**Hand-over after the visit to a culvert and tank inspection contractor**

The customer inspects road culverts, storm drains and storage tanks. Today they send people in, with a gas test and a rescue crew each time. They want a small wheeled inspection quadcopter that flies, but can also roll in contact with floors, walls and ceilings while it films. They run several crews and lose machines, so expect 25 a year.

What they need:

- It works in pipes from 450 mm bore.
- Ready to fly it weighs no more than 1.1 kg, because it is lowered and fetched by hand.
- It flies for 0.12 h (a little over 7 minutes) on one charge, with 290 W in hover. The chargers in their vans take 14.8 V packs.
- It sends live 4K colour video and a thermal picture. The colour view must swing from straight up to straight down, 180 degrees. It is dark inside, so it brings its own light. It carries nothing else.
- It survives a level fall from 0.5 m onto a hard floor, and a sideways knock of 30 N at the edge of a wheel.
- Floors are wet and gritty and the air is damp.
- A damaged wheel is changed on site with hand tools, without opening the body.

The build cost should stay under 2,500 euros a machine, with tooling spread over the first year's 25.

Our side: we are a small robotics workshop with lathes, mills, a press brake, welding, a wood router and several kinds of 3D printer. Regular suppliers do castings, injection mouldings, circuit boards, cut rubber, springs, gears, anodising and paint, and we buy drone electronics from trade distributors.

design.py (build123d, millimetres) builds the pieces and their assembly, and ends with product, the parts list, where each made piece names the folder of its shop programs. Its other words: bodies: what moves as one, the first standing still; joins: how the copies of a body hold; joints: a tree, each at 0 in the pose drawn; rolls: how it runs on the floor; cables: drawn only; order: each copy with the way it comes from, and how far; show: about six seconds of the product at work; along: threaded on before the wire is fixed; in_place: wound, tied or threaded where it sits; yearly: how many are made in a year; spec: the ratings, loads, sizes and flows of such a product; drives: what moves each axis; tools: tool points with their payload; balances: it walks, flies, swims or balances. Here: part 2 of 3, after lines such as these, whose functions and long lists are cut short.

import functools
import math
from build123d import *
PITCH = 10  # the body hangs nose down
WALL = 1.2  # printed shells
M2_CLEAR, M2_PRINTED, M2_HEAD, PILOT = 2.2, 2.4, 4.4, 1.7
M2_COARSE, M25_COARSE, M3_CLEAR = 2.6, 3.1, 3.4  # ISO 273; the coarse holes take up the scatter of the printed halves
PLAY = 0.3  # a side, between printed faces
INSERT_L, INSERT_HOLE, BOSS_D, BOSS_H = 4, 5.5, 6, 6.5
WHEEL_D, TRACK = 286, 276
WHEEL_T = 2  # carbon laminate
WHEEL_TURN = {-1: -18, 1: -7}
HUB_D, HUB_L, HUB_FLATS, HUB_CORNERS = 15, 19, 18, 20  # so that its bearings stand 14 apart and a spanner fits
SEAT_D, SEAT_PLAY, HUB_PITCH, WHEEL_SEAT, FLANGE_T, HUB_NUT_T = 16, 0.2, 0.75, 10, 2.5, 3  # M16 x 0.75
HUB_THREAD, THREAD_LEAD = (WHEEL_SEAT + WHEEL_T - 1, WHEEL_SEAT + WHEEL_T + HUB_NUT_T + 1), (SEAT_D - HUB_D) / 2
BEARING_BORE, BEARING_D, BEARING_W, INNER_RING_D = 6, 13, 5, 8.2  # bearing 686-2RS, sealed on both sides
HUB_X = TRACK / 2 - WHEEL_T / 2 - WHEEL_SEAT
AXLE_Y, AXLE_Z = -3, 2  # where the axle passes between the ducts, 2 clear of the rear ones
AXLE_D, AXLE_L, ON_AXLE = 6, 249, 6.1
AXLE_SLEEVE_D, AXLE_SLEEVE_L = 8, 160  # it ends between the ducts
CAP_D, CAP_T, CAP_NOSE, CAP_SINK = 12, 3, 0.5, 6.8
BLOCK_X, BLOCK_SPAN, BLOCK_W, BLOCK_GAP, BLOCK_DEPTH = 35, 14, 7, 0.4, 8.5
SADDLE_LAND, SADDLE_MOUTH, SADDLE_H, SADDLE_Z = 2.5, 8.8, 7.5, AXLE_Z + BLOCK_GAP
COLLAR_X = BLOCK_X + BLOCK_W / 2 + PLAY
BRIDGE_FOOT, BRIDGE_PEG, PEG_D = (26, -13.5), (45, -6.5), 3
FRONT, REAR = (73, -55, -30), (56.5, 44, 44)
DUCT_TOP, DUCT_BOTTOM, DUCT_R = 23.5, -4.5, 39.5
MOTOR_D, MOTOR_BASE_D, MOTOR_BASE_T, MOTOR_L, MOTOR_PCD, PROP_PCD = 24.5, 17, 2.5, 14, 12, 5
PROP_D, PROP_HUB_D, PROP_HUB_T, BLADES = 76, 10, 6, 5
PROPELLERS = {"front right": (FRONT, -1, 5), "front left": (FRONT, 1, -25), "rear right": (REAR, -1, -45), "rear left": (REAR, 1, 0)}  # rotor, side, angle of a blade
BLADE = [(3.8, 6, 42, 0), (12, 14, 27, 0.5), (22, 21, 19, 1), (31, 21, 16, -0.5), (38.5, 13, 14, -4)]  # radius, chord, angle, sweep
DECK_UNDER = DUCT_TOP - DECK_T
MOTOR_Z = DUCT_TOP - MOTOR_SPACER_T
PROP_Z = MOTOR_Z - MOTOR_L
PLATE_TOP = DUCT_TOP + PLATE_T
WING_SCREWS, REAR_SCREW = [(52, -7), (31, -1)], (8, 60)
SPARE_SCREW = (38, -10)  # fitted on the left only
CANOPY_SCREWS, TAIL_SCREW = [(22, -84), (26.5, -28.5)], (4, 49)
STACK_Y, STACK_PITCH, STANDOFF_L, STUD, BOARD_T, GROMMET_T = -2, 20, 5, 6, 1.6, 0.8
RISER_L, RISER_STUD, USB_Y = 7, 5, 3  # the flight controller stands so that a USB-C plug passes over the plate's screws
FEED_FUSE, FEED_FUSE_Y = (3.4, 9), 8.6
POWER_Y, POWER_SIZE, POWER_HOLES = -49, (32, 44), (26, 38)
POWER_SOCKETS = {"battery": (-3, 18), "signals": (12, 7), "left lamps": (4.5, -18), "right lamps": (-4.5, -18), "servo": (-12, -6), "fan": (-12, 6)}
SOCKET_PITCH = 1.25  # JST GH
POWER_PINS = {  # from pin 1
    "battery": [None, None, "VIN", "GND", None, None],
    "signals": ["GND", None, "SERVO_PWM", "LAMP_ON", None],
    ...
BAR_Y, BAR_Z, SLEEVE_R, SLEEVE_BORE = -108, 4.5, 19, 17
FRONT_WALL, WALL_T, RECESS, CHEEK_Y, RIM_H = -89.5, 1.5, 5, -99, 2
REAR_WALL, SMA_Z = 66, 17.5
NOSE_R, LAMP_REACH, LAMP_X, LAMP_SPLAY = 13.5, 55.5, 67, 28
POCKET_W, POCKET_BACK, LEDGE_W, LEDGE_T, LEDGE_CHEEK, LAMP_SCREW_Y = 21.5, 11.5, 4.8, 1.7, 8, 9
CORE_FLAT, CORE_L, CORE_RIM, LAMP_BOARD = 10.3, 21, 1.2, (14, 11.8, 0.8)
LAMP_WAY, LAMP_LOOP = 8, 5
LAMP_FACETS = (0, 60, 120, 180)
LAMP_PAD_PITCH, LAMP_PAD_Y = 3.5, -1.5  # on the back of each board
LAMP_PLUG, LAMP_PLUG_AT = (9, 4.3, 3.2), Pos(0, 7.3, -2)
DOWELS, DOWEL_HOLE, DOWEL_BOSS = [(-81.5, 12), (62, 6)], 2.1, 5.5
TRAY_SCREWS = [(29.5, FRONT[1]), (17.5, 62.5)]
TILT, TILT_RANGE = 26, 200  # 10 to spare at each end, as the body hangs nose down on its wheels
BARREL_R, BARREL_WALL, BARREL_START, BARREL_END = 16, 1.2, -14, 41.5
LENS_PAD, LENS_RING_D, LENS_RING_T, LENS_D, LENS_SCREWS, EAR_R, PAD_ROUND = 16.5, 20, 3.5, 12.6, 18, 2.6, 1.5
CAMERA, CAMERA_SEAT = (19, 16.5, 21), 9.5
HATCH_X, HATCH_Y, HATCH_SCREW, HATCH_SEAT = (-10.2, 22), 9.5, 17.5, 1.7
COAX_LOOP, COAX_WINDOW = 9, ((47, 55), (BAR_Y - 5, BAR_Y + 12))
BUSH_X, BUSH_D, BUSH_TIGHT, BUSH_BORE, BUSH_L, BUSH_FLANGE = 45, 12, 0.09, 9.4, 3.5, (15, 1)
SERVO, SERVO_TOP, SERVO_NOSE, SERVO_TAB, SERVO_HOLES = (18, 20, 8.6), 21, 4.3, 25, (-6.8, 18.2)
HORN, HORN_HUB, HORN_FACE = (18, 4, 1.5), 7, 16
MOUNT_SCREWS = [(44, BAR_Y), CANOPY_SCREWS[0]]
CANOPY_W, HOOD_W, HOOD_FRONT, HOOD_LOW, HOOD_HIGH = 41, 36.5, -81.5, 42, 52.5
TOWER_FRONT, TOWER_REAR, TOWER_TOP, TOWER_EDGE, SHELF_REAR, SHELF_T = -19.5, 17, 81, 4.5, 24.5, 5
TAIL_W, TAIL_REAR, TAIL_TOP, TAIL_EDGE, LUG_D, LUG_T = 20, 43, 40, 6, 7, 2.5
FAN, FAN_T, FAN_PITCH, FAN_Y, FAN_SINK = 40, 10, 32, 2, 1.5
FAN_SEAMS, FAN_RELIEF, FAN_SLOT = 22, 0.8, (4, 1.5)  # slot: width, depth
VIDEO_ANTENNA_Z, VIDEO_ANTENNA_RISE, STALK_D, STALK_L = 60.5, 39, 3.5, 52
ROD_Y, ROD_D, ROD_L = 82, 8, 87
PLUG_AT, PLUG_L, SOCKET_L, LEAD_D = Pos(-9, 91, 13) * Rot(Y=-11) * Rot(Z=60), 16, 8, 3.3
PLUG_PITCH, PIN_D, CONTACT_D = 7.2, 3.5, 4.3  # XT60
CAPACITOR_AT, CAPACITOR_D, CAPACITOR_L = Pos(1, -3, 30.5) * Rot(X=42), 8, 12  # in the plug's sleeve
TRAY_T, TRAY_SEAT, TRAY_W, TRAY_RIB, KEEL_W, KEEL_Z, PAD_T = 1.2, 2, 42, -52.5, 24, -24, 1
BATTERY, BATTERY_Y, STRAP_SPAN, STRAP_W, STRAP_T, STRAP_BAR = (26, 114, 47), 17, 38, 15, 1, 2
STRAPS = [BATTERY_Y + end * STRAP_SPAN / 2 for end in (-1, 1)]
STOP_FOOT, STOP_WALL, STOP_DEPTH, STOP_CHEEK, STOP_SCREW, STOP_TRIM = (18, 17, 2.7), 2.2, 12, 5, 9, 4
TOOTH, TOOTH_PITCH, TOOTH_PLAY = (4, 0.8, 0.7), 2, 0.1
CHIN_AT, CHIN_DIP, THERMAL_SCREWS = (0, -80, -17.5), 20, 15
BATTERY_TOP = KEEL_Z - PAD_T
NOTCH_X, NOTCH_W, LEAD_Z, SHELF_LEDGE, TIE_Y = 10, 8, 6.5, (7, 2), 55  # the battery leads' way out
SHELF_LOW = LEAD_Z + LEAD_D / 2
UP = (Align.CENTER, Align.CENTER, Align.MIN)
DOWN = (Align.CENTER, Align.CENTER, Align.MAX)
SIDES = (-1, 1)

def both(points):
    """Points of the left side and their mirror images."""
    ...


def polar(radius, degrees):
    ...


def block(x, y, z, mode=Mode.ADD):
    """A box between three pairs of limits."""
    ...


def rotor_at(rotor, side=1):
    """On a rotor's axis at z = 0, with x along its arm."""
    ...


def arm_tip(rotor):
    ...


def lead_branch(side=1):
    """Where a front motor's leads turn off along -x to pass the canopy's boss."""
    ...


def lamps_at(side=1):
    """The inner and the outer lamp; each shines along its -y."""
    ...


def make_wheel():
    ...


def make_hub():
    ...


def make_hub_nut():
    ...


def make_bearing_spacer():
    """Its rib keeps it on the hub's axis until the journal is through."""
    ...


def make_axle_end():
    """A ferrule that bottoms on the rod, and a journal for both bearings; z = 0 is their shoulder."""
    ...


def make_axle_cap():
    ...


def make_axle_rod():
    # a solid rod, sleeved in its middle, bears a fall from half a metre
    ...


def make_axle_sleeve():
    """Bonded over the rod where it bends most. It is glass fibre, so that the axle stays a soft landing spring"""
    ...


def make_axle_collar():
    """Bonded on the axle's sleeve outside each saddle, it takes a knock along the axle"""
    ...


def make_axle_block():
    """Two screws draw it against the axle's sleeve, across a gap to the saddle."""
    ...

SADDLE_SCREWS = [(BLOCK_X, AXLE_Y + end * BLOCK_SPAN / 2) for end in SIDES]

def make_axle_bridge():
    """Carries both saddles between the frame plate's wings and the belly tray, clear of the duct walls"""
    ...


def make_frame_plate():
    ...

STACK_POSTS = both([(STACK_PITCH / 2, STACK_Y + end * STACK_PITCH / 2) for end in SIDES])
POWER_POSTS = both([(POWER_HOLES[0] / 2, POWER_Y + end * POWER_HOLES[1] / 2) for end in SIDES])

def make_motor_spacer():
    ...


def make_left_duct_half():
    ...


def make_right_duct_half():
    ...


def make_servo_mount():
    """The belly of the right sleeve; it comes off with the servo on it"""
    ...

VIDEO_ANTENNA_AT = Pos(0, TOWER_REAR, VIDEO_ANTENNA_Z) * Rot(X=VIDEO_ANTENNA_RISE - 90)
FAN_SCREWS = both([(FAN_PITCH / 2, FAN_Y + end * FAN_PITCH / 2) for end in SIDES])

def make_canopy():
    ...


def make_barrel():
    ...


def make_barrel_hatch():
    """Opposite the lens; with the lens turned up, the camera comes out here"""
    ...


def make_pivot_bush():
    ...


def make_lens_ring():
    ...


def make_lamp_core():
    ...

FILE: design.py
def make_lamp_board():
    with BuildPart() as board:
        Box(*LAMP_BOARD, align=UP)
    return board.part


def make_power_board():
    with BuildPart() as board:
        with BuildSketch():
            RectangleRounded(*POWER_SIZE, 2)
            with GridLocations(*POWER_HOLES, 2, 2):
                Circle(M2_CLEAR / 2, mode=Mode.SUBTRACT)
        extrude(amount=BOARD_T)
    return board.part


# ---------------------------------------------------------------- belly

CHIN = Pos(CHIN_AT) * Rot(X=90 + CHIN_DIP)
STOPS_AT = [Pos(0, BATTERY_Y + end * BATTERY[1] / 2, KEEL_Z) * Rot(Z=90 - end * 90) for end in SIDES]  # y points away from the pack


def make_belly_tray():
    floor, front, keel, inside = DUCT_BOTTOM - TRAY_T, HOOD_FRONT - 1, KEEL_W / 2, KEEL_W / 2 - WALL
    (front_x, front_y), (rear_x, rear_y), (foot_x, foot_y) = *TRAY_SCREWS, BRIDGE_FOOT
    edge, bulkhead, tail = front_x + 3, rear_y - 4, BATTERY_Y + BATTERY[1] / 2 + STOP_SCREW + 5
    ear = [(TRAY_W / 2, foot_y - 12), (foot_x + 3.5, foot_y - 3), (foot_x + 3.5, foot_y + 5), (TRAY_W / 2, foot_y + 14)]  # under the axle bridge
    with BuildPart() as tray:
        with BuildSketch(Plane.XY.offset(DUCT_BOTTOM)):
            half = [(keel + 3, front), (keel + 6, front_y - 7), (edge, front_y - 3), (edge, TRAY_RIB + 4), (TRAY_W / 2, TRAY_RIB + 14), *ear, (TRAY_W / 2, REAR_WALL)]
            Polygon(*half, *[(-x, y) for x, y in reversed(half)], align=None)
            with Locations(*both([REAR[:2]])):
                Circle(DUCT_R + 0.5, mode=Mode.SUBTRACT)
        extrude(amount=-TRAY_T)
        with BuildSketch(Plane.YZ):  # keel
            Polygon((front + 1, floor), (front + 1, floor - 3), (TRAY_RIB, KEEL_Z), (tail, KEEL_Z), (tail, KEEL_Z + INSERT_HOLE), (REAR_WALL, floor), align=None)
        extrude(amount=keel, both=True)
        block((-inside, inside), (front, TRAY_RIB), (KEEL_Z, floor), Mode.SUBTRACT)
        block((-inside, inside), (TRAY_RIB + WALL, bulkhead), (KEEL_Z + WALL, DUCT_BOTTOM), Mode.SUBTRACT)
        block((-inside, inside), (bulkhead + WALL, tail), (KEEL_Z + WALL, floor), Mode.SUBTRACT)
        with Locations(*[(0, y, KEEL_Z) for y in STRAPS]):  # the straps pull on these bars
            Box(KEEL_W, STRAP_W + 6, STRAP_BAR, align=UP)
        for y, reach, thickness in ((TRAY_RIB, edge - 1, 2), (foot_y + 2.5, foot_x + 3, 2), (bulkhead, rear_x + 1, WALL)):  # gussets from the keel to the screws
            with BuildSketch(Plane.XZ.offset(-y)):
                Polygon((-reach, floor), (-reach, floor - 2), (-keel, floor - 10), (keel, floor - 10), (reach, floor - 2), (reach, floor), align=None)
            extrude(amount=-thickness)
        with BuildSketch(Plane.YZ):
            with Locations((TRAY_RIB / 2 - 3, (KEEL_Z + floor) / 2)), GridLocations(8, 1, 4, 1):
                SlotOverall(10, 4, rotation=90)  # air outlets
            with Locations(*[(y, KEEL_Z + STRAP_BAR) for y in STRAPS]):
                Rectangle(STRAP_W + 1, 2.5, align=(Align.CENTER, Align.MIN))
        extrude(amount=TRAY_W, both=True, mode=Mode.SUBTRACT)
        with Locations(Pos(0, 0, DUCT_BOTTOM)), Locations(*both([*TRAY_SCREWS, BRIDGE_FOOT])):
            Cylinder(3, TRAY_SEAT, align=DOWN)
            Hole(M2_COARSE / 2, 3)
        with Locations((NOTCH_X, REAR_WALL, DUCT_BOTTOM)):  # closes the notch under the battery leads
            block((PLAY - NOTCH_W / 2, NOTCH_W / 2 - PLAY), (-WALL_T, 0), (0, SHELF_LOW - LEAD_D - DUCT_BOTTOM - PLAY))
        for at in STOPS_AT:  # an insert and two rows of teeth for each battery stop
            with Locations(at * Pos(0, STOP_SCREW)):
                Cylinder(4, INSERT_HOLE, align=UP)
                Cylinder(4 / 2, INSERT_HOLE, align=UP, mode=Mode.SUBTRACT)
                Cone(4.5 / 2, 3.5 / 2, 0.5, align=UP, mode=Mode.SUBTRACT)
                with GridLocations(STOP_FOOT[0] - TOOTH[0], TOOTH_PITCH, 2, 3):
                    Box(*TOOTH, align=DOWN)
        with BuildSketch(Plane.YZ):  # chin for the thermal camera
            low, high = ((CHIN * Pos(0, y)).position for y in (-10, 12.2))
            Polygon((low.Y, low.Z), (low.Y + 6, low.Z), (high.Y + 26, floor + 0.5), (high.Y + 2, floor + 0.5), (high.Y, high.Z), align=None)
        extrude(amount=11.5, both=True)
        with Locations(CHIN):
            block((-10.3, 10.3), (-14, 9.8), (-22, -1.5), Mode.SUBTRACT)
            Cylinder(4.3, 6, mode=Mode.SUBTRACT)
            with GridLocations(THERMAL_SCREWS, 1, 2, 1):
                Cylinder(M2_PRINTED / 2, 6, mode=Mode.SUBTRACT)
        block((-10.3, 10.3), (-74, -54), (floor - 8, DUCT_BOTTOM), Mode.SUBTRACT)  # its lead
    return tray.part


def make_battery_stop():
    """Cups one end of the pack. Its teeth are set once, to the pack's length and the body's balance."""
    width, length, foot = STOP_FOOT
    inside, grooves = BATTERY[0] / 2 + PLAY, 3 + 2 * STOP_TRIM // TOOTH_PITCH
    with BuildPart() as stop:
        block((-inside - STOP_WALL, inside + STOP_WALL), (-STOP_CHEEK, STOP_WALL), (-STOP_DEPTH, 0))
        block((-inside, inside), (-STOP_CHEEK, 0), (-STOP_DEPTH, 0), Mode.SUBTRACT)
        block((-width / 2, width / 2), (0, length), (-foot, 0))
        with BuildSketch(*[Plane.YZ.offset(side * (width - WALL) / 2) for side in SIDES]):  # gussets
            Polygon((STOP_WALL, -foot), (STOP_WALL, -STOP_DEPTH), (length - 3, -foot), align=None)
        extrude(amount=WALL / 2, both=True)
        with Locations((0, STOP_SCREW)), GridLocations(width - TOOTH[0], TOOTH_PITCH, 2, grooves):
            Box(TOOTH[0] + 2 * PLAY, TOOTH[1] + 2 * TOOTH_PLAY, TOOTH[2] + TOOTH_PLAY, align=DOWN, mode=Mode.SUBTRACT)
        with BuildSketch():
            with Locations((0, STOP_SCREW)):
                SlotCenterToCenter(2 * STOP_TRIM, M3_CLEAR, rotation=90)
        extrude(amount=-foot, mode=Mode.SUBTRACT)
    return stop.part


def make_battery_pad():
    with BuildPart() as pad:
        with BuildSketch():
            RectangleRounded(KEEL_W - 4, BATTERY[1] - 26, 3)
        extrude(amount=PAD_T)
    return pad.part


# ---------------------------------------------------------------- bought units


def make_motor_base():
    with BuildPart() as base:
        Cylinder(MOTOR_BASE_D / 2, MOTOR_BASE_T, align=UP)
        Cylinder(3.5, 9.4, align=UP)  # holds the two ball bearings
        Hole(1.53)
        Cylinder(2.5, 1, align=UP, mode=Mode.SUBTRACT)
        with PolarLocations(MOTOR_PCD / 2, 4, 45):
            Cylinder(1, MOTOR_BASE_T, align=UP, mode=Mode.SUBTRACT)
    return base.part


def make_motor_stator():
    with BuildPart() as stator:
        with BuildSketch(Plane.XY.offset(5)):
            Circle(10)
            Circle(9.4, mode=Mode.SUBTRACT)
            with PolarLocations(9.7, 12, 15):
                Rectangle(2, 1, mode=Mode.SUBTRACT)
            with PolarLocations(7, 12):
                Rectangle(5.4, 1.2)
            Circle(5)
            Circle(3.5, mode=Mode.SUBTRACT)
        extrude(amount=4)
        with BuildSketch(*[Plane(origin=(*polar(5.6, a), 6.8), x_dir=(0, 0, 1), z_dir=(*polar(1, a), 0)) for a in range(0, 360, 30)]):
            SlotOverall(6.6, 2.8)  # windings
        extrude(amount=3.6)
    return stator.part


def make_motor_bell():
    rim = MOTOR_D / 2
    with BuildPart() as bell:
        with BuildSketch(Plane.XZ):
            Polygon((rim - 1, 5), (rim, 5), (rim, 11.4), (rim - 1, 12.2), (4.2, 13), (4.2, MOTOR_L), (0.75, MOTOR_L), (0.75, MOTOR_L + 4), (0, MOTOR_L + 4), (0, 0.3), (2.2, 0.3), (2.2, 0.95), (1.5, 0.95), (1.5, 9.5), (4.2, 9.5), (4.2, 11.8), (rim - 1, 11.2), align=None)
        revolve(axis=Axis.Z)
        with PolarLocations(7.8, 6):
            Cylinder(2.7, 30, mode=Mode.SUBTRACT)
        with Locations((0, 0, 5)), PolarLocations(10.8, 14):
            Box(1.2, 3.6, 4, align=UP)  # magnets
        with Locations((0, 0, MOTOR_L)), PolarLocations(PROP_PCD / 2, 2):
            Cylinder(1, 2.8, align=DOWN, mode=Mode.SUBTRACT)
    return bell.part


def make_propeller(hand):
    """hand 1 turns anticlockwise seen from above, -1 clockwise."""
    with BuildPart() as blade:
        for radius, chord, angle, ahead in BLADE:
            with BuildSketch(Plane.YZ.offset(radius)):
                with Locations((hand * ahead, ahead / 4 - PROP_HUB_T / 2)):
                    Ellipse(chord / 2, 0.9 - radius / 90, rotation=hand * angle)
        loft()
        Cylinder(PROP_D / 2, 30, mode=Mode.INTERSECT)
    with BuildPart() as propeller:
        Cylinder(PROP_HUB_D / 2, PROP_HUB_T, align=DOWN)
        with PolarLocations(0, BLADES):
            add(blade.part)
        Hole(0.76)
        with PolarLocations(PROP_PCD / 2, 2):
            Hole(1.05)
    return propeller.part


def make_fan_frame():
    with BuildPart() as frame:
        with BuildSketch():
            RectangleRounded(FAN, FAN, 2)
        extrude(amount=FAN_T)
        Cylinder(FAN / 2 - 1.2, FAN_T, align=UP, mode=Mode.SUBTRACT)
        with BuildPart(mode=Mode.SUBTRACT):  # inlet flare
            with Locations((0, 0, FAN_T)):
                Cone(FAN / 2 - 1.3, FAN / 2 + 0.3, 3, align=DOWN)
            Box(FAN - 2, FAN - 2, 3 * FAN_T, mode=Mode.INTERSECT)
        Cylinder(8.5, 1.5, align=UP)
        Cylinder(3, 7, align=UP)
        with PolarLocations(13.5, 4, 20):
            Box(11.5, 1.6, 1.5, align=UP)
        with Locations((0, 0, FAN_T)), GridLocations(FAN_PITCH, FAN_PITCH, 2, 2):
            CounterBoreHole(1.7, 3.2, FAN_SINK)
        with Locations((0, 0, 1.5)):
            Cylinder(1.03, 6, align=UP, mode=Mode.SUBTRACT)
        with PolarLocations(FAN / 2, 4), GridLocations(1, FAN_SEAMS, 1, 2):
            Box(0.6, 0.5, 2 * FAN_T, mode=Mode.SUBTRACT)  # seams of the corner pads
        with BuildSketch():  # the corners are relieved round the screws' seats
            with GridLocations(FAN, FAN, 2, 2):
                Rectangle(FAN - FAN_SEAMS, FAN - FAN_SEAMS)
            with GridLocations(FAN_PITCH, FAN_PITCH, 2, 2):
                Circle(3.2, mode=Mode.SUBTRACT)
        extrude(amount=FAN_RELIEF, mode=Mode.SUBTRACT)
        block((-FAN / 2, FAN_SLOT[1] - FAN / 2), (FAN_SEAMS / 2 - FAN_SLOT[0], FAN_SEAMS / 2), (0, FAN_T - 2), Mode.SUBTRACT)  # slot for a lead
    return frame.part


def make_fan_rotor():
    with BuildPart() as blade:
        for radius, chord, angle in ((7.6, 6.5, 52), (17.6, 10, 30)):
            with BuildSketch(Plane.YZ.offset(radius)):
                with Locations((0, 5.2)):
                    Rectangle(chord, 0.7, rotation=angle)
        loft()
    with BuildPart() as rotor:
        with Locations((0, 0, 2)):
            Cylinder(8.6, FAN_T - 2.2, align=UP)
        fillet(rotor.edges().group_by(Axis.Z)[-1], 0.8)
        with Locations((0, 0, FAN_T - 0.2)):
            Hole(1, 0.3)
        with PolarLocations(0, 9):
            add(blade.part)
        Cylinder(3.3, 7.05, align=UP, mode=Mode.SUBTRACT)
        with Locations((0, 0, 1.6)):
            Cylinder(1, 6, align=UP)
    return rotor.part


def make_servo_case():
    """The shaft points along +x; the origin lies on it, in the case's top face."""
    tab = SERVO_TOP - SERVO_TAB
    with BuildPart() as case:
        block((-SERVO[0], 0), (-SERVO_NOSE, SERVO[1] - SERVO_NOSE), (-SERVO[2] / 2, SERVO[2] / 2))
        block((tab, tab + 1), (SERVO_HOLES[0] - 1.8, SERVO_HOLES[1] + 1.8), (-SERVO[2] / 2, SERVO[2] / 2))
        with Locations(*[(tab, y, 0) for y in SERVO_HOLES]):
            Cylinder(1.15, 2, rotation=(0, 90, 0), mode=Mode.SUBTRACT)
        Cylinder(2.03, 8, rotation=(0, 90, 0), mode=Mode.SUBTRACT)
        with Locations((-3.5, 0, 0)):
            Cylinder(3, 1.1, rotation=(0, 90, 0), mode=Mode.SUBTRACT)
    return case.part


def make_servo_horn():
    face = SERVO_TOP - HORN_FACE
    with BuildPart() as horn:
        with BuildSketch(Plane.YZ.offset(face)):
            SlotOverall(*HORN[:2], rotation=90)
        extrude(amount=-HORN[2])
        for start, end, radius in ((0.1, face, HORN_HUB / 2), (-4, 1, 2), (-4, -3, 2.9)):
            with BuildSketch(Plane.YZ.offset(start)):
                Circle(radius)
            extrude(amount=end - start)
        with Locations((face, 0, 0)):
            Cylinder(1, 11, rotation=(0, 90, 0), mode=Mode.SUBTRACT)
    return horn.part


def make_camera():
    """Sensor board and lens holder, M12 x 0.5; the lens side is z = 0."""
    with BuildPart() as camera:
        Box(CAMERA[0], CAMERA[2], CAMERA[1], align=DOWN)
        Hole(6, 8)
        with GridLocations(1, LENS_SCREWS, 1, 2):
            Hole(0.8, 5)
        with Locations((CAMERA[0] / 2, 0, -CAMERA_SEAT)):
            Box(3, 9, 3)  # clamp over the socket of the coaxial lead
    return camera.part


def make_lens():
    front = LENS_PAD + LENS_RING_T - CAMERA_SEAT - 0.6
    with BuildPart() as lens:
        with BuildSketch(Plane.XZ):
            with BuildLine():
                Polyline((0, front - 0.4), (0, -5), (6, -5), (6, 1.5), (LENS_D / 2, 1.5), (LENS_D / 2, front), (5.2, front), (4.4, front - 1.4))
                TangentArc((0, front - 0.4), (4.4, front - 1.4), tangent=(1, 0))
            make_face()
        revolve(axis=Axis.Z)
    return lens.part


def make_thermal_camera():
    with BuildPart() as camera:
        Box(19, 17, 8, align=DOWN)
        Cylinder(4, 3.5, align=UP)
        with Locations((0, 0, 3.5)):
            Hole(2.5, 0.6)
        with GridLocations(THERMAL_SCREWS, 1, 2, 1):
            Hole(1, 5)
        with Locations((0, 3, -8)):
            Box(8, 4, 3, align=DOWN)  # socket
    return camera.part


def stack_board(size, hole, parts):
    """A bought board on the 20 mm square; parts: x, y, width, length, height (below the board if negative)."""
    with BuildPart() as board:
        with BuildSketch():
            RectangleRounded(*size, 2.5)
            with GridLocations(STACK_PITCH, STACK_PITCH, 2, 2):
                Circle(hole / 2, mode=Mode.SUBTRACT)
        extrude(amount=BOARD_T)
        for x, y, width, length, height in parts:
            with Locations((x, y, BOARD_T if height > 0 else 0)):
                Box(width, length, abs(height), align=UP if height > 0 else DOWN)
    return board.part


def make_speed_controller():
    transistors = [(side * x, y, 3.2, 3.2, -1) for side in SIDES for x in (2.2, 6.2, 10.2) for y in (-4.2, 0, 4.2)]
    pads = [(side * 14.2, y, 2, 2.4, -0.4) for side in SIDES for y in (-12, -8.5, -5, 5, 8.5, 12)]
    return stack_board((31, 34), M2_CLEAR, [*transistors, *pads, (-3.5, 14, 4.5, 5, -0.6), (3.5, 14, 4.5, 5, -0.6), (0, -10, 10, 4.2, 3), (0, 4, 9, 9, 1)])


def make_flight_controller():
    sockets = [(0, -11.5, 10, 4.2, 3), (0, 11.5, 8, 4.2, 3), (11.5, 0, 4.2, 8, 3), (0, -9, 10, 4.2, -3)]
    return stack_board((28, 28), 3, [(0, 0, 10, 10, 1.4), (-10, 0, 3, 3, 1), (-11.5, USB_Y, 7, 9, -3.2), *sockets])


def make_video_transmitter():
    fins = [(x, 0, 1, 24, 11) for x in (-6, -3, 0, 3, 6)]
    return stack_board((30, 30), M2_CLEAR, [(0, 0, 13.5, 24, 3), *fins, (12, 0, 4.2, 9, 3), (-12, 0, 4.2, 7, 3), (0, -13.6, 9, 2.6, 1.5), (0, 13.6, 3, 2.6, 1.5)])


def make_receiver():
    with BuildPart() as receiver:
        Box(11, 17, 2, align=UP)
        with Locations((0, 0, 2)):
            Box(8, 7, 1.2, align=UP)
        with Locations((0, -6.3, 2)):
            Box(6, 4, 3, align=UP)
        with Locations((0, 6.5, 2)):
            Cylinder(1, 1.3, align=UP)
    return receiver.part


def make_sma_jack():
    with BuildPart() as jack:
        Cylinder(6.35 / 2, 10, align=UP)
        with BuildSketch():
            RegularPolygon(4, 6, major_radius=False)
        extrude(amount=-1.8)
        Cylinder(1.5, 6, align=DOWN)
    return jack.part


def make_rod_antenna():
    """The plug points along -y, the rod stands on z from its hinge at the origin."""
    with BuildPart() as antenna:
        with BuildSketch(Plane.XZ):
            with BuildLine():
                Polyline((0, ROD_L), (0, -3), (ROD_D / 2 + 0.4, -3), (ROD_D / 2 + 0.4, 22), (ROD_D / 2 - 0.3, ROD_L - 3.7))
                TangentArc((0, ROD_L), (ROD_D / 2 - 0.3, ROD_L - 3.7), tangent=(1, 0))
            make_face()
        revolve(axis=Axis.Z)
        reach = ROD_Y - REAR_WALL - 2.5
        with Locations(Rot(X=90)):
            Cylinder(2.6, reach, align=UP)
            with Locations((0, 0, reach)):
                Cylinder(4.2, 7.5, align=DOWN)
                Hole(6.35 / 2, 6)
    return antenna.part


def make_video_antenna():
    with BuildPart() as antenna:
        with Locations((0, 0, STALK_L)):
            Cylinder(16.5 / 2, 16, align=UP)
        fillet(antenna.edges().filter_by(GeomType.CIRCLE), 1.5)
        with Locations((0, 0, STALK_L)):
            Cylinder(2.8, 4, align=DOWN)
            Cylinder(STALK_D / 2, STALK_L + 6, align=DOWN)
    return antenna.part

def make_battery():
    with BuildPart() as battery:
        Box(*BATTERY, align=DOWN)
        fillet(battery.edges(), 3)
    return battery.part


def make_battery_strap():
    top, bottom = KEEL_Z + STRAP_BAR, BATTERY_TOP - BATTERY[2]
    with BuildPart() as strap:
        with BuildSketch(Plane.XZ):
            with Locations((0, (top + bottom) / 2)):
                RectangleRounded(BATTERY[0] + 2 * STRAP_T, top - bottom + 2 * STRAP_T, 2.4 + STRAP_T)
                RectangleRounded(BATTERY[0], top - bottom, 2.4, mode=Mode.SUBTRACT)
        extrude(amount=STRAP_W / 2, both=True)
    return strap.part


def make_cable_tie():
    width, height = SHELF_LEDGE[0], SHELF_LEDGE[1] + LEAD_D
    with BuildPart() as tie:
        with BuildSketch(Plane.XZ):
            RectangleRounded(width + 2, height + 2, 1)
            with Locations((1, -height / 2)):
                Rectangle(4.5, 3.5, align=(Align.CENTER, Align.MAX))
            Rectangle(width, height, mode=Mode.SUBTRACT)
        extrude(amount=2.5 / 2, both=True)
    return tie.part


def make_body(size):
    with BuildPart() as body:
        Box(*size, align=UP)
    return body.part


def xt60_section(shrink=0.0):
    with BuildSketch() as section:
        Rectangle(15.6 - 2 * shrink, 8.2 - 2 * shrink)
        chamfer(section.vertices().group_by(Axis.X)[0], 2.4 - shrink / 2)
    return section.sketch


def make_battery_plug():
    """XT60, on the machine's lead; its mouth is z = 0."""
    with BuildPart() as plug:
        extrude(xt60_section(), amount=PLUG_L)
        extrude(xt60_section(1), amount=SOCKET_L, mode=Mode.SUBTRACT)
        with GridLocations(PLUG_PITCH, 1, 2, 1):
            Hole(PIN_D / 2)
    return plug.part


def make_battery_socket():
    """XT60, on the battery's lead."""
    with BuildPart() as socket:
        extrude(xt60_section(), amount=-SOCKET_L)
        extrude(xt60_section(1), amount=SOCKET_L - 0.2)
        with GridLocations(PLUG_PITCH, 1, 2, 1):
            Hole(CONTACT_D / 2)
    return socket.part


def make_socket_contact():
    with BuildPart() as contact:
        Cylinder(CONTACT_D / 2, SOCKET_L + 1, align=DOWN)
        Cylinder(CONTACT_D / 2, SOCKET_L - 0.5, align=UP)
        Cylinder(PIN_D / 2, SOCKET_L, align=UP, mode=Mode.SUBTRACT)
    return contact.part


def make_plug_boot():
    with BuildPart() as boot:
        for z, width, depth, corner in ((8, 17, 9.6, 1.5), (PLUG_L + 1, 17, 9.6, 1.5), (25, 15, 12.5, 5), (33, 12, 11.5, 4.5)):
            with BuildSketch(Plane.XY.offset(z)):
                RectangleRounded(width, depth, corner)
        loft(ruled=True)
        extrude(xt60_section(), amount=PLUG_L, mode=Mode.SUBTRACT)
        for z, y, width in ((PLUG_L, 0, 12), (25, 1.4, 10.5), (33, 2.4, 9)):  # the way of the two leads
            with BuildSketch(Plane.XY.offset(z)):
                with Locations((0, y)):
                    SlotOverall(width, LEAD_D + 1)
        loft(ruled=True, mode=Mode.SUBTRACT)
        with Locations(CAPACITOR_AT):
            Cylinder(CAPACITOR_D / 2, CAPACITOR_L, align=UP, mode=Mode.SUBTRACT)
            Cylinder(2.6, 6, align=DOWN, mode=Mode.SUBTRACT)
    return boot.part


def make_capacitor():
    with BuildPart() as capacitor:
        Cylinder(CAPACITOR_D / 2, CAPACITOR_L, align=UP)
        fillet(capacitor.edges().filter_by(GeomType.CIRCLE), 0.6)
        with Locations((0, 0, CAPACITOR_L)):
            Hole(3, 0.2)
    return capacitor.part


# ---------------------------------------------------------------- standard parts


def make_screw(d, length, head_d, head_h, dome=0.0, key=0.0):
    """With a key it has a hexagon socket, else a cross recess."""
    with BuildPart() as screw:
        Cylinder(head_d / 2, head_h, align=UP)
        fillet(screw.edges().group_by(Axis.Z)[-1], dome or d / 10)
        Cylinder(d / 2, length, align=DOWN)
        with BuildSketch(Plane.XY.offset(head_h)):
            if key:
                RegularPolygon(key / 2, 6, major_radius=False)
            else:
                Rectangle(d, d / 4)
                Rectangle(d / 4, d)
        extrude(amount=-0.55 * head_h, mode=Mode.SUBTRACT)
    return screw.part


def make_ring(outside, bore, length, align=UP):
    with BuildPart() as ring:
        Cylinder(outside / 2, length, align=align)
        if bore:
            Hole(bore / 2)
    return ring.part


def make_countersunk_screw(d, length, head_d, key):
    with BuildPart() as screw:
        Cone(d / 2, head_d / 2, (head_d - d) / 2, align=DOWN)
        Cylinder(d / 2, length, align=DOWN)
        with BuildSketch():
            RegularPolygon(key / 2, 6, major_radius=False)
        extrude(amount=-1.1, mode=Mode.SUBTRACT)
    return screw.part


def make_nut(d, flats, height):
    with BuildPart() as nut:
        with BuildSketch():
            RegularPolygon(flats / 2, 6, major_radius=False)
        extrude(amount=height)
        Hole(d / 2)
    return nut.part


def make_standoff(length=STANDOFF_L, stud=STUD):
    with BuildPart() as standoff:
        with BuildSketch():
            RegularPolygon(2, 6, major_radius=False)
        extrude(amount=length)
        Cylinder(1, stud, align=DOWN)
        with Locations((0, 0, length)):
            Hole(1, length - 0.8)
    return standoff.part


def make_grommet():
    with BuildPart() as grommet:
        Cylinder(1.5, BOARD_T, align=UP)
        with Locations((0, 0, -GROMMET_T), (0, 0, BOARD_T)):
            Cylinder(2.3, GROMMET_T, align=UP)
        Hole(1)
    return grommet.part


# ---------------------------------------------------------------- places

ON_FLOOR = Pos(0, 0, WHEEL_D / 2)
AXLE = ON_FLOOR * Rot(X=PITCH)
BODY = AXLE * Pos(0, -AXLE_Y, -AXLE_Z)
FLIP = Rot(X=180)
IN_BARREL = Pos(0, BAR_Y, BAR_Z) * Rot(X=-TILT)
BARREL = BODY * IN_BARREL
OPTICS = BARREL * Rot(X=90)
FAN_AT = BODY * Pos(0, FAN_Y, TOWER_TOP)
ROTORS = [BODY * rotor_at(rotor, side) for rotor, side, _ in PROPELLERS.values()]
SPINNING = [BODY * Pos(side * rotor[0], rotor[1]) * Rot(Z=angle) for rotor, side, angle in PROPELLERS.values()]
HUBS = [ON_FLOOR * Rot(X=WHEEL_TURN[side]) * Pos(side * HUB_X, 0, 0) * Rot(Y=side * 90) for side in SIDES]
JOURNALS = [AXLE * Pos(side * HUB_X, 0, 0) * Rot(Y=side * 90) for side in SIDES]
STOPS = [BODY * at for at in STOPS_AT]
LAMPS = [BODY * at for side in SIDES for at in lamps_at(side)]
TIPS = both([arm_tip(FRONT), arm_tip(REAR)])
DECK_SCREWS = both([REAR_SCREW])
BRIDGE_SCREWS = [*both(WING_SCREWS), SPARE_SCREW]
LUG_SCREWS = [*both(CANOPY_SCREWS), TAIL_SCREW]
BLOCK_SCREWS, FOOT_SCREWS = both(SADDLE_SCREWS), both([BRIDGE_FOOT])
BELLY_SCREWS = [*both(TRAY_SCREWS), *[(-x, y) for x, y in MOUNT_SCREWS]]
ESC_Z = DUCT_TOP - STANDOFF_L - BOARD_T
POWER_Z = PLATE_TOP + STANDOFF_L
FC_Z = PLATE_TOP + RISER_L + GROMMET_T
VIDEO_Z = FC_Z + BOARD_T + GROMMET_T + STANDOFF_L
RECEIVER_Y = 27
FEED_FUSE_AT = Pos(0, STACK_Y + FEED_FUSE_Y, ESC_Z - FEED_FUSE[0] / 2)


def level(points, z, turn=Location()):
    return [BODY * Pos(x, y, z) * turn for x, y in points]


def round_about(at, diameter, count, start=0):
    return [at * Pos(*polar(diameter / 2, start + 360 * k / count)) for k in range(count)]


if __name__ == "__main__":
    wheel, hub, hub_nut, bearing_spacer = make_wheel(), make_hub(), make_hub_nut(), make_bearing_spacer()
    axle_end, axle_collar, axle_block, axle_cap = make_axle_end(), make_axle_collar(), make_axle_block(), make_axle_cap()
    motor_spacer, battery_stop, riser = make_motor_spacer(), make_battery_stop(), make_standoff(RISER_L, RISER_STUD)
    motor_base, motor_stator, motor_bell = make_motor_base(), make_motor_stator(), make_motor_bell()
    anticlockwise, clockwise = make_propeller(1), make_propeller(-1)
    lamp_core, lamp_board, strap, standoff, grommet = make_lamp_core(), make_lamp_board(), make_battery_strap(), make_standoff(), make_grommet()
    inner_ring, outer_ring = make_ring(INNER_RING_D, BEARING_BORE, BEARING_W), make_ring(BEARING_D, INNER_RING_D + 0.1, BEARING_W)
    m2x5, m2x6, m2x8, m2x12 = (make_screw(2, length, 3.8, 2, key=1.5) for length in (5, 6, 8, 12))
    lens_screw, tip_screw = make_screw(1.6, 12, 3, 1.6, key=1.3), make_screw(2.5, 6, 4.7, 1.4, dome=1.1, key=1.5)
    stop_screw, fan_screw = (make_screw(3, length, 5.7, 1.65, dome=1.3, key=2) for length in (6, 12))
    cap_screw, tapping_screw = make_countersunk_screw(3, 10, 6.72, 2), make_screw(2.2, 6.5, 4.2, 1.8, dome=0.8)
    insert_m2, insert_m25, insert_m3 = (make_ring(d + 1, d, INSERT_L, DOWN) for d in (2, 2.5, 3))
    nut_m2, dowel = make_nut(2, 4, 1.6), make_ring(2, 0, 8)

    assembly = Compound(children=[
        BODY * make_right_duct_half(),  # Right duct half-1
        BODY * make_left_duct_half(),  # Left duct half-1
        *[BODY * Pos(-4, y, z) * Rot(Y=90) * dowel for y, z in DOWELS],  # Dowel
        *[at * insert_m2 for at in level(DECK_SCREWS + LUG_SCREWS, DUCT_TOP)],  # Insert M2
        *[at * insert_m2 for at in level(BELLY_SCREWS, DUCT_BOTTOM, FLIP)],  # Insert M2
        *[at * insert_m25 for at in level(TIPS, DUCT_TOP)],  # Arm insert
        BODY * Pos(0, 0, DUCT_TOP) * make_frame_plate(),  # Frame plate-1
        *[at * m2x6 for at in level(DECK_SCREWS, PLATE_TOP)],  # Plate screw
        *[at * tip_screw for at in level(TIPS, PLATE_TOP)],  # Arm screw
        *[at * Pos(0, 0, MOTOR_Z) * motor_spacer for at in ROTORS],  # Motor spacer
        *[at * Pos(0, 0, MOTOR_Z) * FLIP * motor_base for at in ROTORS],  # Motor base
        *[at * Pos(0, 0, MOTOR_Z) * FLIP * motor_stator for at in ROTORS],  # Motor stator
        *[at * Pos(0, 0, MOTOR_Z) * FLIP * motor_bell for at in SPINNING],  # Motor bell
        *[hole * m2x8 for at in ROTORS for hole in round_about(at * Pos(0, 0, PLATE_TOP), MOTOR_PCD, 4, 45)],  # Motor screw
        SPINNING[0] * Pos(0, 0, PROP_Z) * anticlockwise,  # Front right propeller-1
        SPINNING[1] * Pos(0, 0, PROP_Z) * clockwise,  # Front left propeller-1
        SPINNING[2] * Pos(0, 0, PROP_Z) * clockwise,  # Rear right propeller-1
        SPINNING[3] * Pos(0, 0, PROP_Z) * anticlockwise,  # Rear left propeller-1
        *[hole * FLIP * m2x8 for at in SPINNING for hole in round_about(at * Pos(0, 0, PROP_Z - PROP_HUB_T), PROP_PCD, 2)],  # Propeller screw
        *[at * standoff for z in (ESC_Z + BOARD_T, VIDEO_Z - STANDOFF_L) for at in level(STACK_POSTS, z)],  # Standoff
        *[at * standoff for at in level(POWER_POSTS, PLATE_TOP)],  # Standoff
        *[at * riser for at in level(STACK_POSTS, PLATE_TOP)],  # Long standoff
        *[at * nut_m2 for at in level(STACK_POSTS, ESC_Z, FLIP) + level(POWER_POSTS, DUCT_TOP, FLIP)],  # Board nut
        *[at * m2x5 for at in level(STACK_POSTS, VIDEO_Z + BOARD_T) + level(POWER_POSTS, POWER_Z + BOARD_T)],  # Board screw
        *[at * grommet for at in level(STACK_POSTS, FC_Z)],  # Grommet
        BODY * Pos(0, STACK_Y, ESC_Z) * make_speed_controller(),  # Speed controller-1
        BODY * FEED_FUSE_AT * Rot(Y=90) * make_ring(FEED_FUSE[0], 0, FEED_FUSE[1], Align.CENTER),  # Feed fuse-1
        BODY * Pos(0, STACK_Y, FC_Z) * make_flight_controller(),  # Flight controller-1
        BODY * Pos(0, STACK_Y, VIDEO_Z) * make_video_transmitter(),  # Video transmitter-1
        BODY * Pos(0, POWER_Y, POWER_Z) * make_power_board(),  # Power board-1
        BODY * Pos(0, RECEIVER_Y, PLATE_TOP) * make_receiver(),  # Receiver-1
        BODY * make_canopy(),  # Canopy-1
        *[at * m2x8 for at in level(LUG_SCREWS, PLATE_TOP + LUG_T)],  # Canopy screw
        *[at * insert_m3 for at in level(FAN_SCREWS, TOWER_TOP)],  # Fan insert
        FAN_AT * make_fan_frame(),  # Fan frame-1
        FAN_AT * make_fan_rotor(),  # Fan rotor-1
        *[at * fan_screw for at in level(FAN_SCREWS, TOWER_TOP + FAN_T - FAN_SINK)],  # Fan screw
        BODY * VIDEO_ANTENNA_AT * make_video_antenna(),  # Video antenna-1
        BODY * Pos(0, REAR_WALL - WALL_T, SMA_Z) * Rot(X=-90) * make_sma_jack(),  # Antenna jack-1
        BODY * Pos(0, REAR_WALL, SMA_Z) * Rot(X=-90) * make_nut(6.35, 8, 2),  # Antenna nut-1
        BODY * Pos(0, ROD_Y, SMA_Z) * make_rod_antenna(),  # Rod antenna-1
        BODY * make_servo_mount(),  # Servo mount-1
        *[at * m2x6 for at in level(BELLY_SCREWS[-2:], DUCT_BOTTOM - TRAY_SEAT, FLIP)],  # Mount screw
        BODY * Pos(-SERVO_TOP, BAR_Y, BAR_Z) * make_servo_case(),  # Servo case-1
        *[BODY * Pos(1 - SERVO_TAB, BAR_Y + y, BAR_Z) * Rot(Y=90) * tapping_screw for y in SERVO_HOLES],  # Servo screw
        BARREL * Pos(-SERVO_TOP, 0, 0) * make_servo_horn(),  # Servo horn-1
        BARREL * make_barrel(),  # Barrel-1
        BARREL * Pos(BARREL_START, 0, 0) * Rot(Y=90) * m2x6,  # Horn screw-1
        OPTICS * Pos(0, 0, CAMERA_SEAT) * make_camera(),  # Camera-1
        OPTICS * Pos(0, 0, CAMERA_SEAT) * make_lens(),  # Lens-1
        OPTICS * Pos(0, 0, LENS_PAD) * make_lens_ring(),  # Lens ring-1
        *[at * lens_screw for at in round_about(OPTICS * Pos(0, 0, LENS_PAD + LENS_RING_T - 1.6), LENS_SCREWS, 2, 90)],  # Lens screw
        BARREL * make_barrel_hatch(),  # Barrel hatch-1
        BARREL * Pos(HATCH_SCREW, HATCH_Y + HATCH_SEAT, 0) * Rot(X=-90) * tapping_screw,  # Hatch screw-1
        BODY * Pos(BUSH_X, BAR_Y, BAR_Z) * Rot(Y=90) * make_pivot_bush(),  # Pivot bush-1
        *[at * lamp_core for at in LAMPS],  # Lamp core
        *[at * Rot(X=angle) * Pos(0, 0, CORE_FLAT) * lamp_board for at in LAMPS for angle in LAMP_FACETS],  # Lamp board
        *[at * LAMP_PLUG_AT * make_body(LAMP_PLUG) for at in LAMPS],  # Lamp plug
        *[at * Pos(0, LAMP_SCREW_Y, -NOSE_R) * FLIP * tapping_screw for at in LAMPS],  # Lamp screw
        BODY * make_axle_bridge(),  # Axle bridge-1
        *[at * insert_m2 for at in level(BRIDGE_SCREWS, DECK_UNDER) + level(BLOCK_SCREWS, SADDLE_Z, FLIP) + level(FOOT_SCREWS, DUCT_BOTTOM, FLIP)],  # Bridge insert
        *[at * m2x8 for at in level(BRIDGE_SCREWS, PLATE_TOP)],  # Bridge screw
        AXLE * Rot(Y=90) * make_axle_rod(),  # Axle rod-1
        AXLE * Rot(Y=90) * make_axle_sleeve(),  # Axle sleeve-1
        *[AXLE * Pos(side * COLLAR_X, 0, 0) * Rot(Y=side * 90) * axle_collar for side in SIDES],  # Axle collar
        *[at * axle_end for at in JOURNALS],  # Axle end
        *[AXLE * Pos(side * BLOCK_X, 0, 0) * axle_block for side in SIDES],  # Axle block
        *[at * m2x12 for at in level(BLOCK_SCREWS, AXLE_Z - BLOCK_DEPTH, FLIP)],  # Block screw
        *[at * Pos(0, 0, z) * inner_ring for at in JOURNALS for z in (0, HUB_L - BEARING_W)],  # Bearing inner ring
        *[at * Pos(0, 0, z) * outer_ring for at in HUBS for z in (0, HUB_L - BEARING_W)],  # Bearing outer ring
        *[at * Pos(0, 0, BEARING_W) * bearing_spacer for at in JOURNALS],  # Bearing spacer
        *[at * Pos(0, 0, HUB_L) * axle_cap for at in JOURNALS],  # Axle cap
        *[at * Pos(0, 0, HUB_L + CAP_T - (CAP_SINK - 6.72) / 2) * cap_screw for at in JOURNALS],  # Cap screw
        *[at * hub for at in HUBS],  # Hub
        *[at * Pos(0, 0, WHEEL_SEAT + WHEEL_T) * FLIP * wheel for at in HUBS],  # Wheel
        *[at * Pos(0, 0, WHEEL_SEAT + WHEEL_T) * hub_nut for at in HUBS],  # Hub nut
        BODY * make_belly_tray(),  # Belly tray-1
        *[at * m2x6 for at in level(both(TRAY_SCREWS) + FOOT_SCREWS, DUCT_BOTTOM - TRAY_SEAT, FLIP)],  # Tray screw
        BODY * CHIN * Pos(0, 0, -1.5) * make_thermal_camera(),  # Thermal camera-1
        *[at * m2x5 for at in round_about(BODY * CHIN, THERMAL_SCREWS, 2)],  # Thermal screw
        BODY * Pos(0, BATTERY_Y, BATTERY_TOP) * make_battery_pad(),  # Battery pad-1
        BODY * Pos(0, BATTERY_Y, BATTERY_TOP) * make_battery(),  # Battery-1
        *[BODY * Pos(0, y, 0) * strap for y in STRAPS],  # Battery strap
        *[at * Pos(0, STOP_SCREW) * FLIP * insert_m3 for at in STOPS],  # Stop insert
        *[at * battery_stop for at in STOPS],  # Battery stop
        *[at * Pos(0, STOP_SCREW, -STOP_FOOT[2]) * FLIP * stop_screw for at in STOPS],  # Stop screw
        BODY * Pos(NOTCH_X, TIE_Y, LEAD_Z + SHELF_LEDGE[1] / 2) * make_cable_tie(),  # Cable tie-1
        BODY * PLUG_AT * make_battery_plug(),  # Battery plug-1
        BODY * PLUG_AT * make_plug_boot(),  # Plug sleeve-1
        BODY * PLUG_AT * CAPACITOR_AT * make_capacitor(),  # Capacitor-1
        BODY * PLUG_AT * make_battery_socket(),  # Battery socket-1
        *[at * Pos(0, 0, 0.5) * make_ring(PIN_D, 0, PLUG_L + 0.5) for at in round_about(BODY * PLUG_AT, PLUG_PITCH, 2)],  # Plug contact
        *[at * make_socket_contact() for at in round_about(BODY * PLUG_AT, PLUG_PITCH, 2)],  # Socket contact
    ])


# ---------------------------------------------------------------- product

GREY, LIGHT_GREY, CARBON, BLACK = "#737a8c paint", "#8a8da3 paint", "#2b2c31 plastic", "black anodised"
MOTOR = "brushless outrunner motor 2004, 3000 rpm/V, 4S, 18 A"
FAN_UNIT = "axial fan 40 x 40 x 10 with brushless motor, 5 V 0.25 W"
SERVO_UNIT = "metal-gear sub-micro servo, 200 deg, 5 V, 0.12 N m"
XT60 = "XT60 connector pair, 60 A, 120 A in bursts"
WHEEL_BEARING = "ball bearing 686-2RS, 6 x 13 x 5, rubber seals on both sides"
CORE_D = 0.8  # 28 AWG
ABOVE, BELOW, LEFT, RIGHT, AHEAD, BEHIND = (0, 0, 1), (0, 0, -1), (1, 0, 0), (-1, 0, 0), (0, -1, 0), (0, 1, 0)


def copies(name, *numbers):
    return [f"{name}-{n}" for n in numbers]


def first(name, count):
    return copies(name, *range(1, count + 1))


def spot(at, *point):
    return [round(v, 3) for v in (at * Pos(*point)).position]


def way(at, *direction):
    return [round(v, 5) for v in ((at * Pos(*direction)).position - at.position).normalized()]


def move(at, *shift):
    return [round(v, 3) for v in (at * Pos(*shift)).position - at.position]


def made(folder, material, finish):
    return {"folder": folder, "material": material, "finish": finish}


def bought(name, finish, grams, *threads, **more):
    return {"bought": name, "finish": finish, "grams": grams, **({"threads": list(threads)} if threads else {}), **more}


def thread(d, pitch, start, end, male=False):
    return {"male": male, "d": d, "pitch": pitch, "from": list(start), "to": list(end)}


def tapped(d, pitch, points, z0, z1):
    return [thread(d, pitch, (x, y, z0), (x, y, z1)) for x, y in points]


def headings(points, start, end):
    legs = [(b - a).normalized() for a, b in zip(points, points[1:])]
    return [Vector(start or legs[0]).normalized(), *((a + b).normalized() for a, b in zip(legs, legs[1:])), Vector(end or legs[-1]).normalized()]


def cable(d, colour, *points, start=None, end=None, on_camera=0):
    """Through points of the body, of which the first may tilt with the camera; start and end are the ways in which it leaves and arrives."""
    points = [Vector(p) for p in points]
    bodies = ["camera"] * on_camera + ["body"] * (len(points) - on_camera)
    return {"d": d, "finish": f"{colour} plastic", "through": [[body, spot(BODY, *p), way(BODY, *w)] for body, p, w in zip(bodies, points, headings(points, start, end))]}


def side_by_side(count, points, start=None, end=None, across=LEFT):
    """The points of each core of a flat lead."""
    points, across, rows = [Vector(p) for p in points], Vector(across), []
    for point, heading in zip(points, headings(points, start, end)):
        across = (across - heading * across.dot(heading)).normalized()
        rows.append([point + across * (k - (count - 1) / 2) * CORE_D for k in range(count)])
    return list(zip(*rows))


def lead(colours, *points, start=None, end=None, across=LEFT, onto=None):
    """onto: a socket of the power board, and the net of each core."""
    colours = colours.split()
    cores = side_by_side(len(colours), points, start, end, across)
    return [cable(CORE_D, colour, *core, start=start, end=end) for colour, core in zip(colours, on_pins(cores, *onto) if onto else cores)]


def socket(name):
    x, y = POWER_SOCKETS[name]
    return x, POWER_Y + y, POWER_Z + BOARD_T + 4


def socket_turn(name):
    """Each socket lies along the nearest edge of the power board."""
    x, y = POWER_SOCKETS[name]
    return math.copysign(90, -x) if abs(x) > abs(y) else 0 if y > 0 else 180


def on_pins(cores, name, *nets):
    """Ends each core of a lead on the pin of its net."""
    pins, at = POWER_PINS[name], Pos(socket(name)) * Rot(Z=socket_turn(name))
    return [(*core[:-1], (at * Pos((pins.index(net) - (len(pins) - 1) / 2) * SOCKET_PITCH, 0)).position) for core, net in zip(cores, nets)]


def slack(at, turns):
    """A loose coil about the x axis of at; turns: x, radius, angle."""
    return [(at * Pos(x, *polar(radius, angle))).position for x, radius, angle in turns]


def motor_leads(rotor, side):
    leads = []
    for across, pad in zip((-1.5, 0, 1.5), (5, 8.5, 12) if rotor == FRONT else (12, 8.5, 5)):
        run = [(rotor_at(rotor, side) * Pos(-r, -side * across, z)).position for r, z in ((MOTOR_BASE_D / 2, 18.8), (22, 21.5), (36, 21.3), (41.5, 19.8))]
        if rotor == FRONT:
            run += [(lead_branch(side) * Pos(-r, -side * across, z)).position for r, z in ((4, 17.5), (11, 15))]
            run += [(side * (16 + across), -32.5 + across / 2, 13), (side * (14.2 + across), -22, 12.5)]
        else:
            run.append((rotor_at(rotor, side) * Pos(-48, -side * across, 15.8)).position)
        pad_y = STACK_Y + math.copysign(pad, rotor[1])
        leads.append(cable(1.3, "black", *run, (side * 14.2, pad_y, ESC_Z - 0.4)))
    return leads


def lamp_pad(at, facet, pole, behind=0):
    return (at * Rot(X=facet) * Pos(pole * LAMP_PAD_PITCH / 2, LAMP_PAD_Y, CORE_FLAT - behind)).position


def lamp_plug(at, end, pole, beyond=0):
    return (at * LAMP_PLUG_AT * Pos(end * (LAMP_PLUG[0] / 2 + beyond), pole * 0.6 - beyond, LAMP_PLUG[2] / 2)).position


def lamp_leads(side, name):
    """From the power board to the inner lamp's plug and on to the outer one's, with a spare turn in each lamp to plug it in outside its pocket; from each plug to the boards."""
    x, (inner, outer), top = socket(name)[0], lamps_at(side), LAMP_FACETS[0]
    run = [(8, -77, 19), (22, -78, 10), (38, -84.5, 8.5), (45.5, -93.5, 8.5), (50, -101.5, 8.5), (52.5, -107.5, 9), (56, -109.5, 10)]
    feeds = side_by_side(2, [socket(name), (x, -73, 40.3), (x, -76.8, 35), (x, -76.7, 26), *[(side * a, b, c) for a, b, c in run]], start=ABOVE)
    leads = []
    for colour, pole, feed in zip(("black", "red"), SIDES, feeds):
        spare = [(-side * (8.6 - k / 2), min(2.5 + 1.5 * k, LAMP_LOOP) + pole * CORE_D / 2, 60 * k + 30) for k in range(6)]
        leads.append(cable(CORE_D, colour, *feed, *slack(inner, spare), lamp_plug(inner, -side, pole), start=ABOVE))
        between = [(at * Pos(side * reach, 1, pole * CORE_D / 2 - drop)).position for at, reach, drop in ((inner, -3, 3), (inner, 9, 0), (outer, -12, 0))]
        leads.append(cable(CORE_D, colour, lamp_plug(inner, -side, pole), lamp_plug(inner, -side, pole, 3), *between, *slack(outer, spare), lamp_plug(outer, -side, pole)))
        for at in (inner, outer):
            leads.append(cable(CORE_D, colour, lamp_plug(at, side, pole), lamp_plug(at, side, pole, 3), lamp_pad(at, top, pole, 5), lamp_pad(at, top, pole)))
            for a, b in zip(LAMP_FACETS, LAMP_FACETS[1:]):
                leads.append(cable(CORE_D, colour, lamp_pad(at, a, pole), lamp_pad(at, (a + b) / 2, pole, 4), lamp_pad(at, b, pole), start=way(at * Rot(X=a), *BELOW), end=way(at * Rot(X=b), *ABOVE)))
    return leads


def battery_pad(pole):
    return pole * 3.5, STACK_Y + 14, ESC_Z - 0.6


def fuse_cap(end):
    return (FEED_FUSE_AT * Pos(end * FEED_FUSE[1] / 2, 0)).position


def battery_lead(colour, pole):
    """From the speed controller's pad under the ledge, out through the notch and over into the plug's sleeve."""
    x, z = NOTCH_X + pole * (LEAD_D + 0.2) / 2, LEAD_Z
    start = [battery_pad(pole), (pole * 3.2 + 0.5, 19, 10.5), (pole * 2.6 + 4, 30, 7.2), (x - 1.5, 42, z)]
    outside = [(x, 72.5, 8.8), (x - 0.7, 75.6, 17), (x - 7, 74.5, 29.5 + pole), (-11 + pole, 74, 44 + 2 * pole), (-17 + pole, 81 + pole, 49 + 2 * pole), (-18 + 1.5 * pole, 88 + 1.5 * pole, 49.5 + 1.5 * pole)]
    inside = [(PLUG_AT * Pos(pole * x, y, z)).position for x, y, z in ((2, 2.4, 33), (2.8, 1.4, 25), (PLUG_PITCH / 2, 0, PLUG_L + 1))]
    return cable(LEAD_D, colour, *start, (x, TIE_Y - 1, z), (x, REAR_WALL - 1, z - 0.1), *outside, *inside)


def capacitor_leg(colour, pole):
    leg = [(CAPACITOR_AT * Pos(pole * 1.75, 0, z)).position for z in (0, -4)]
    return cable(CORE_D, colour, *[(PLUG_AT * Pos(point)).position for point in (*leg, (pole * PLUG_PITCH / 2, -0.8, PLUG_L + 1))])


def pack_lead(colour, pole):
    mouth, rear = (PLUG_AT * Pos(pole * PLUG_PITCH / 2, 0, -SOCKET_L - 1)).position, BATTERY_Y + BATTERY[1] / 2
    return cable(LEAD_D, colour, *[(2 * pole - 5, rear + y, BATTERY_TOP + z) for y, z in ((0, -24), (17, -17), (22, -2), (13, 12))], mouth, start=BEHIND, end=way(PLUG_AT, *ABOVE))


def camera_lead():
    """A spare turn in the barrel takes up the tilt, and lets the camera come out through the hatch."""
    turn = [(18, 1.5, 150), (22.5, 6, 180), *[(25 + 2 * k, COAX_LOOP, 240 + 60 * k) for k in range(5)], (35, 5, 180), (39.5, 1, 210)]
    bay = [(45.5, BAR_Y - 0.8, BAR_Z), (49, BAR_Y - 0.5, BAR_Z), (52, -106.6, 4.2), (53, -103.3, 4), (51.4, -99.8, 3.5), (45.5, -93.5, 3), (37, -83.5, 3.5), (16, -58, 10), (3, -30, 13), (1, -22.5, 23), (1, -23.5, 38), (0, -16.9, VIDEO_PLUGS - 0.8)]
    return cable(1.2, "black", (CAMERA[0] / 2 + 1.5, BAR_Y, BAR_Z), *slack(IN_BARREL, turn), *bay, start=LEFT, end=BEHIND, on_camera=len(turn))


def put(names, direction, travel, at=BODY):
    return {"put": [names] if isinstance(names, str) else names, "from": way(at, *direction), "travel": travel}


def group(name, steps, direction, travel, at=BODY):
    return [{"group": name, "steps": steps}, put("@" + name, direction, travel, at)]


INSERTS = [*DECK_SCREWS, *LUG_SCREWS, *BELLY_SCREWS]
BRIDGE_INSERTS = first("Bridge insert", len(BRIDGE_SCREWS + BLOCK_SCREWS + FOOT_SCREWS))
HALVES = {-1: "Right duct half-1", 1: "Left duct half-1"}
ROTOR_NAMES = list(PROPELLERS)
FC_PLUGS, VIDEO_PLUGS = FC_Z + BOARD_T + 1.6, VIDEO_Z + BOARD_T + 1.5
POWER_FEED = on_pins(side_by_side(2, [(-6, -5, 12.5), (-6, -19, 15), (-6, -22.5, 25), (-5, -23, 36), (-3.6, -27, 41), socket("battery")], end=BELOW, across=RIGHT), "battery", "GND", "VIN")


def inserts(side, lower):
    top = len(DECK_SCREWS + LUG_SCREWS)
    return [f"Insert M2-{k + 1}" for k, (x, _) in enumerate(INSERTS) if x * side > 0 and (k >= top) == lower]


def arm_inserts(side):
    return [f"Arm insert-{k + 1}" for k, (x, _) in enumerate(TIPS) if x * side > 0]


def half_steps(side):
    return [{"put": [HALVES[side]]}, put(inserts(side, False) + arm_inserts(side), ABOVE, 10), put(inserts(side, True), BELOW, 15)]

def lamp_steps(k):
    boards = [put(f"Lamp board-{4 * k + n + 1}", ABOVE, 8, LAMPS[k] * Rot(X=angle)) for n, angle in enumerate(LAMP_FACETS)]
    return group(f"lamp {k + 1}", [{"put": [f"Lamp core-{k + 1}"]}, *boards, put(f"Lamp plug-{k + 1}", LEFT, 20, LAMPS[k])], ABOVE, 35)


def wheel_steps(k):
    inboard, outboard = ([f"Bearing inner ring-{n}", f"Bearing outer ring-{n}"] for n in (2 * k + 1, 2 * k + 2))
    at = HUBS[k]
    steps = [{"put": [f"Hub-{k + 1}"]}, put(inboard, BELOW, 10, at), put(f"Bearing spacer-{k + 1}", ABOVE, 16, at), put(outboard, ABOVE, 10, at), put(f"Wheel-{k + 1}", ABOVE, 12, at), put(f"Hub nut-{k + 1}", ABOVE, 10, at)]
    return [*group(f"wheel {k + 1}", steps, ABOVE, 25, at), put(f"Axle cap-{k + 1}", ABOVE, 10, at), put(f"Cap screw-{k + 1}", ABOVE, 12, at)]


def propeller(k):
    return f"{ROTOR_NAMES[k].capitalize()} propeller-1"


product = {
    "name": "Wheeled inspection quadcopter",
    "yearly": 25,
    "pieces": {
        "Right duct half": made("right_duct_half", "PA12", GREY),
        "Left duct half": made("left_duct_half", "PA12", GREY),
        "Canopy": made("canopy", "PA12", "#626678 paint"),
        "Barrel": made("barrel", "PA12", LIGHT_GREY),
        "Barrel hatch": made("barrel_hatch", "PA12", LIGHT_GREY),
        "Servo mount": made("servo_mount", "PA12", GREY),
        "Lens ring": made("lens_ring", "PA12", "black plastic"),
        "Lamp core": made("lamp_core", "PA12", "#6f6c74 plastic"),
        "Motor spacer": made("motor_spacer", "PA12", "#c9cdd2 plastic"),
        "Axle bridge": made("axle_bridge", "PA12", "black plastic"),
        "Axle block": made("axle_block", "PA12", "black plastic"),
        "Belly tray": made("belly_tray", "PA12", "#55596a plastic"),
        "Battery stop": made("battery_stop", "PA12", "#55596a plastic"),
        "Frame plate": made("frame_plate", "carbon fibre", CARBON),
        "Wheel": made("wheel", "carbon fibre", CARBON),
        "Hub": {**made("hub", "aluminium 6061-T6", BLACK), "threads": [thread(SEAT_D, HUB_PITCH, (0, 0, HUB_THREAD[1]), (0, 0, HUB_THREAD[0]), True)]},
        "Hub nut": {**made("hub_nut", "aluminium 6061-T6", BLACK), "threads": [thread(SEAT_D, HUB_PITCH, (0, 0, 0), (0, 0, HUB_NUT_T))]},
        "Bearing spacer": made("bearing_spacer", "aluminium 6061-T6", "aluminium"),
        "Axle end": made("axle_end", "aluminium 7075-T6", BLACK),
        "Axle collar": made("axle_collar", "aluminium 6061-T6", BLACK),
        "Axle cap": made("axle_cap", "aluminium 6061-T6", BLACK),
        "Pivot bush": made("pivot_bush", "acetal (POM)", "white plastic"),
        "Battery pad": made("battery_pad", "rubber", "black rubber"),
        "Lamp board": made("lamp_board", "FR4", "#f1f0be plastic"),
        "Power board": made("power_board", "FR4", "green plastic"),
        "Axle rod": bought(f"pultruded carbon rod {AXLE_D}, 1200 MPa in bending, cut to {AXLE_L}", CARBON, 10.9, material="carbon fibre"),
        "Axle sleeve": bought(f"pull-wound glass-fibre tube {AXLE_SLEEVE_D} x {ON_AXLE}, 40 GPa, 600 MPa in bending, cut to {AXLE_SLEEVE_L}", "black plastic", 6.4, material="glass-fibre epoxy"),
        "Motor base": bought(MOTOR, BLACK, 3, *tapped(2, 0.4, [polar(MOTOR_PCD / 2, a) for a in range(45, 360, 90)], 0, MOTOR_BASE_T)),
        "Motor stator": bought(MOTOR, "copper", 7),
        "Motor bell": bought(MOTOR, BLACK, 6, *tapped(2, 0.4, both([(PROP_PCD / 2, 0)]), MOTOR_L, MOTOR_L - 2.8)),
        "Front right propeller": bought("five-blade ducted propeller 76 mm, anticlockwise, green", "#a6e04a plastic", 3.4, material="PC"),
        "Front left propeller": bought("five-blade ducted propeller 76 mm, clockwise, green", "#a6e04a plastic", 3.4, material="PC"),
        "Rear right propeller": bought("five-blade ducted propeller 76 mm, clockwise, pink", "#e462b8 plastic", 3.4, material="PC"),
        "Rear left propeller": bought("five-blade ducted propeller 76 mm, anticlockwise, pink", "#e462b8 plastic", 3.4, material="PC"),
        "Fan frame": bought(FAN_UNIT, "#dcc3b0 plastic", 9),
        "Fan rotor": bought(FAN_UNIT, "#6e3f45 plastic", 5),
        "Servo case": bought(SERVO_UNIT, "black plastic", 5.5),
        "Servo horn": bought(SERVO_UNIT, "white plastic", 0.5, thread(2, 0.4, (SERVO_TOP - HORN_FACE, 0, 0), (SERVO_TOP - HORN_FACE - 5.5, 0, 0))),
        "Camera": bought("4K 8 MP MIPI camera module with M12 holder and lead clamp", "black plastic", 6, thread(12, 0.5, (0, 0, 0), (0, 0, -8)), *tapped(1.6, 0.35, [(0, end * LENS_SCREWS / 2) for end in SIDES], 0, -5)),
        "Lens": bought("wide-angle lens M12 x 0.5", "#0d0d12 plastic", 4, thread(12, 0.5, (0, 0, 1.5), (0, 0, -5), True)),
        "Thermal camera": bought("thermal camera module 160 x 120 with USB video output, 5 V 0.3 W", "black plastic", 5, *tapped(2, 0.4, both([(THERMAL_SCREWS / 2, 0)]), 0, -5)),
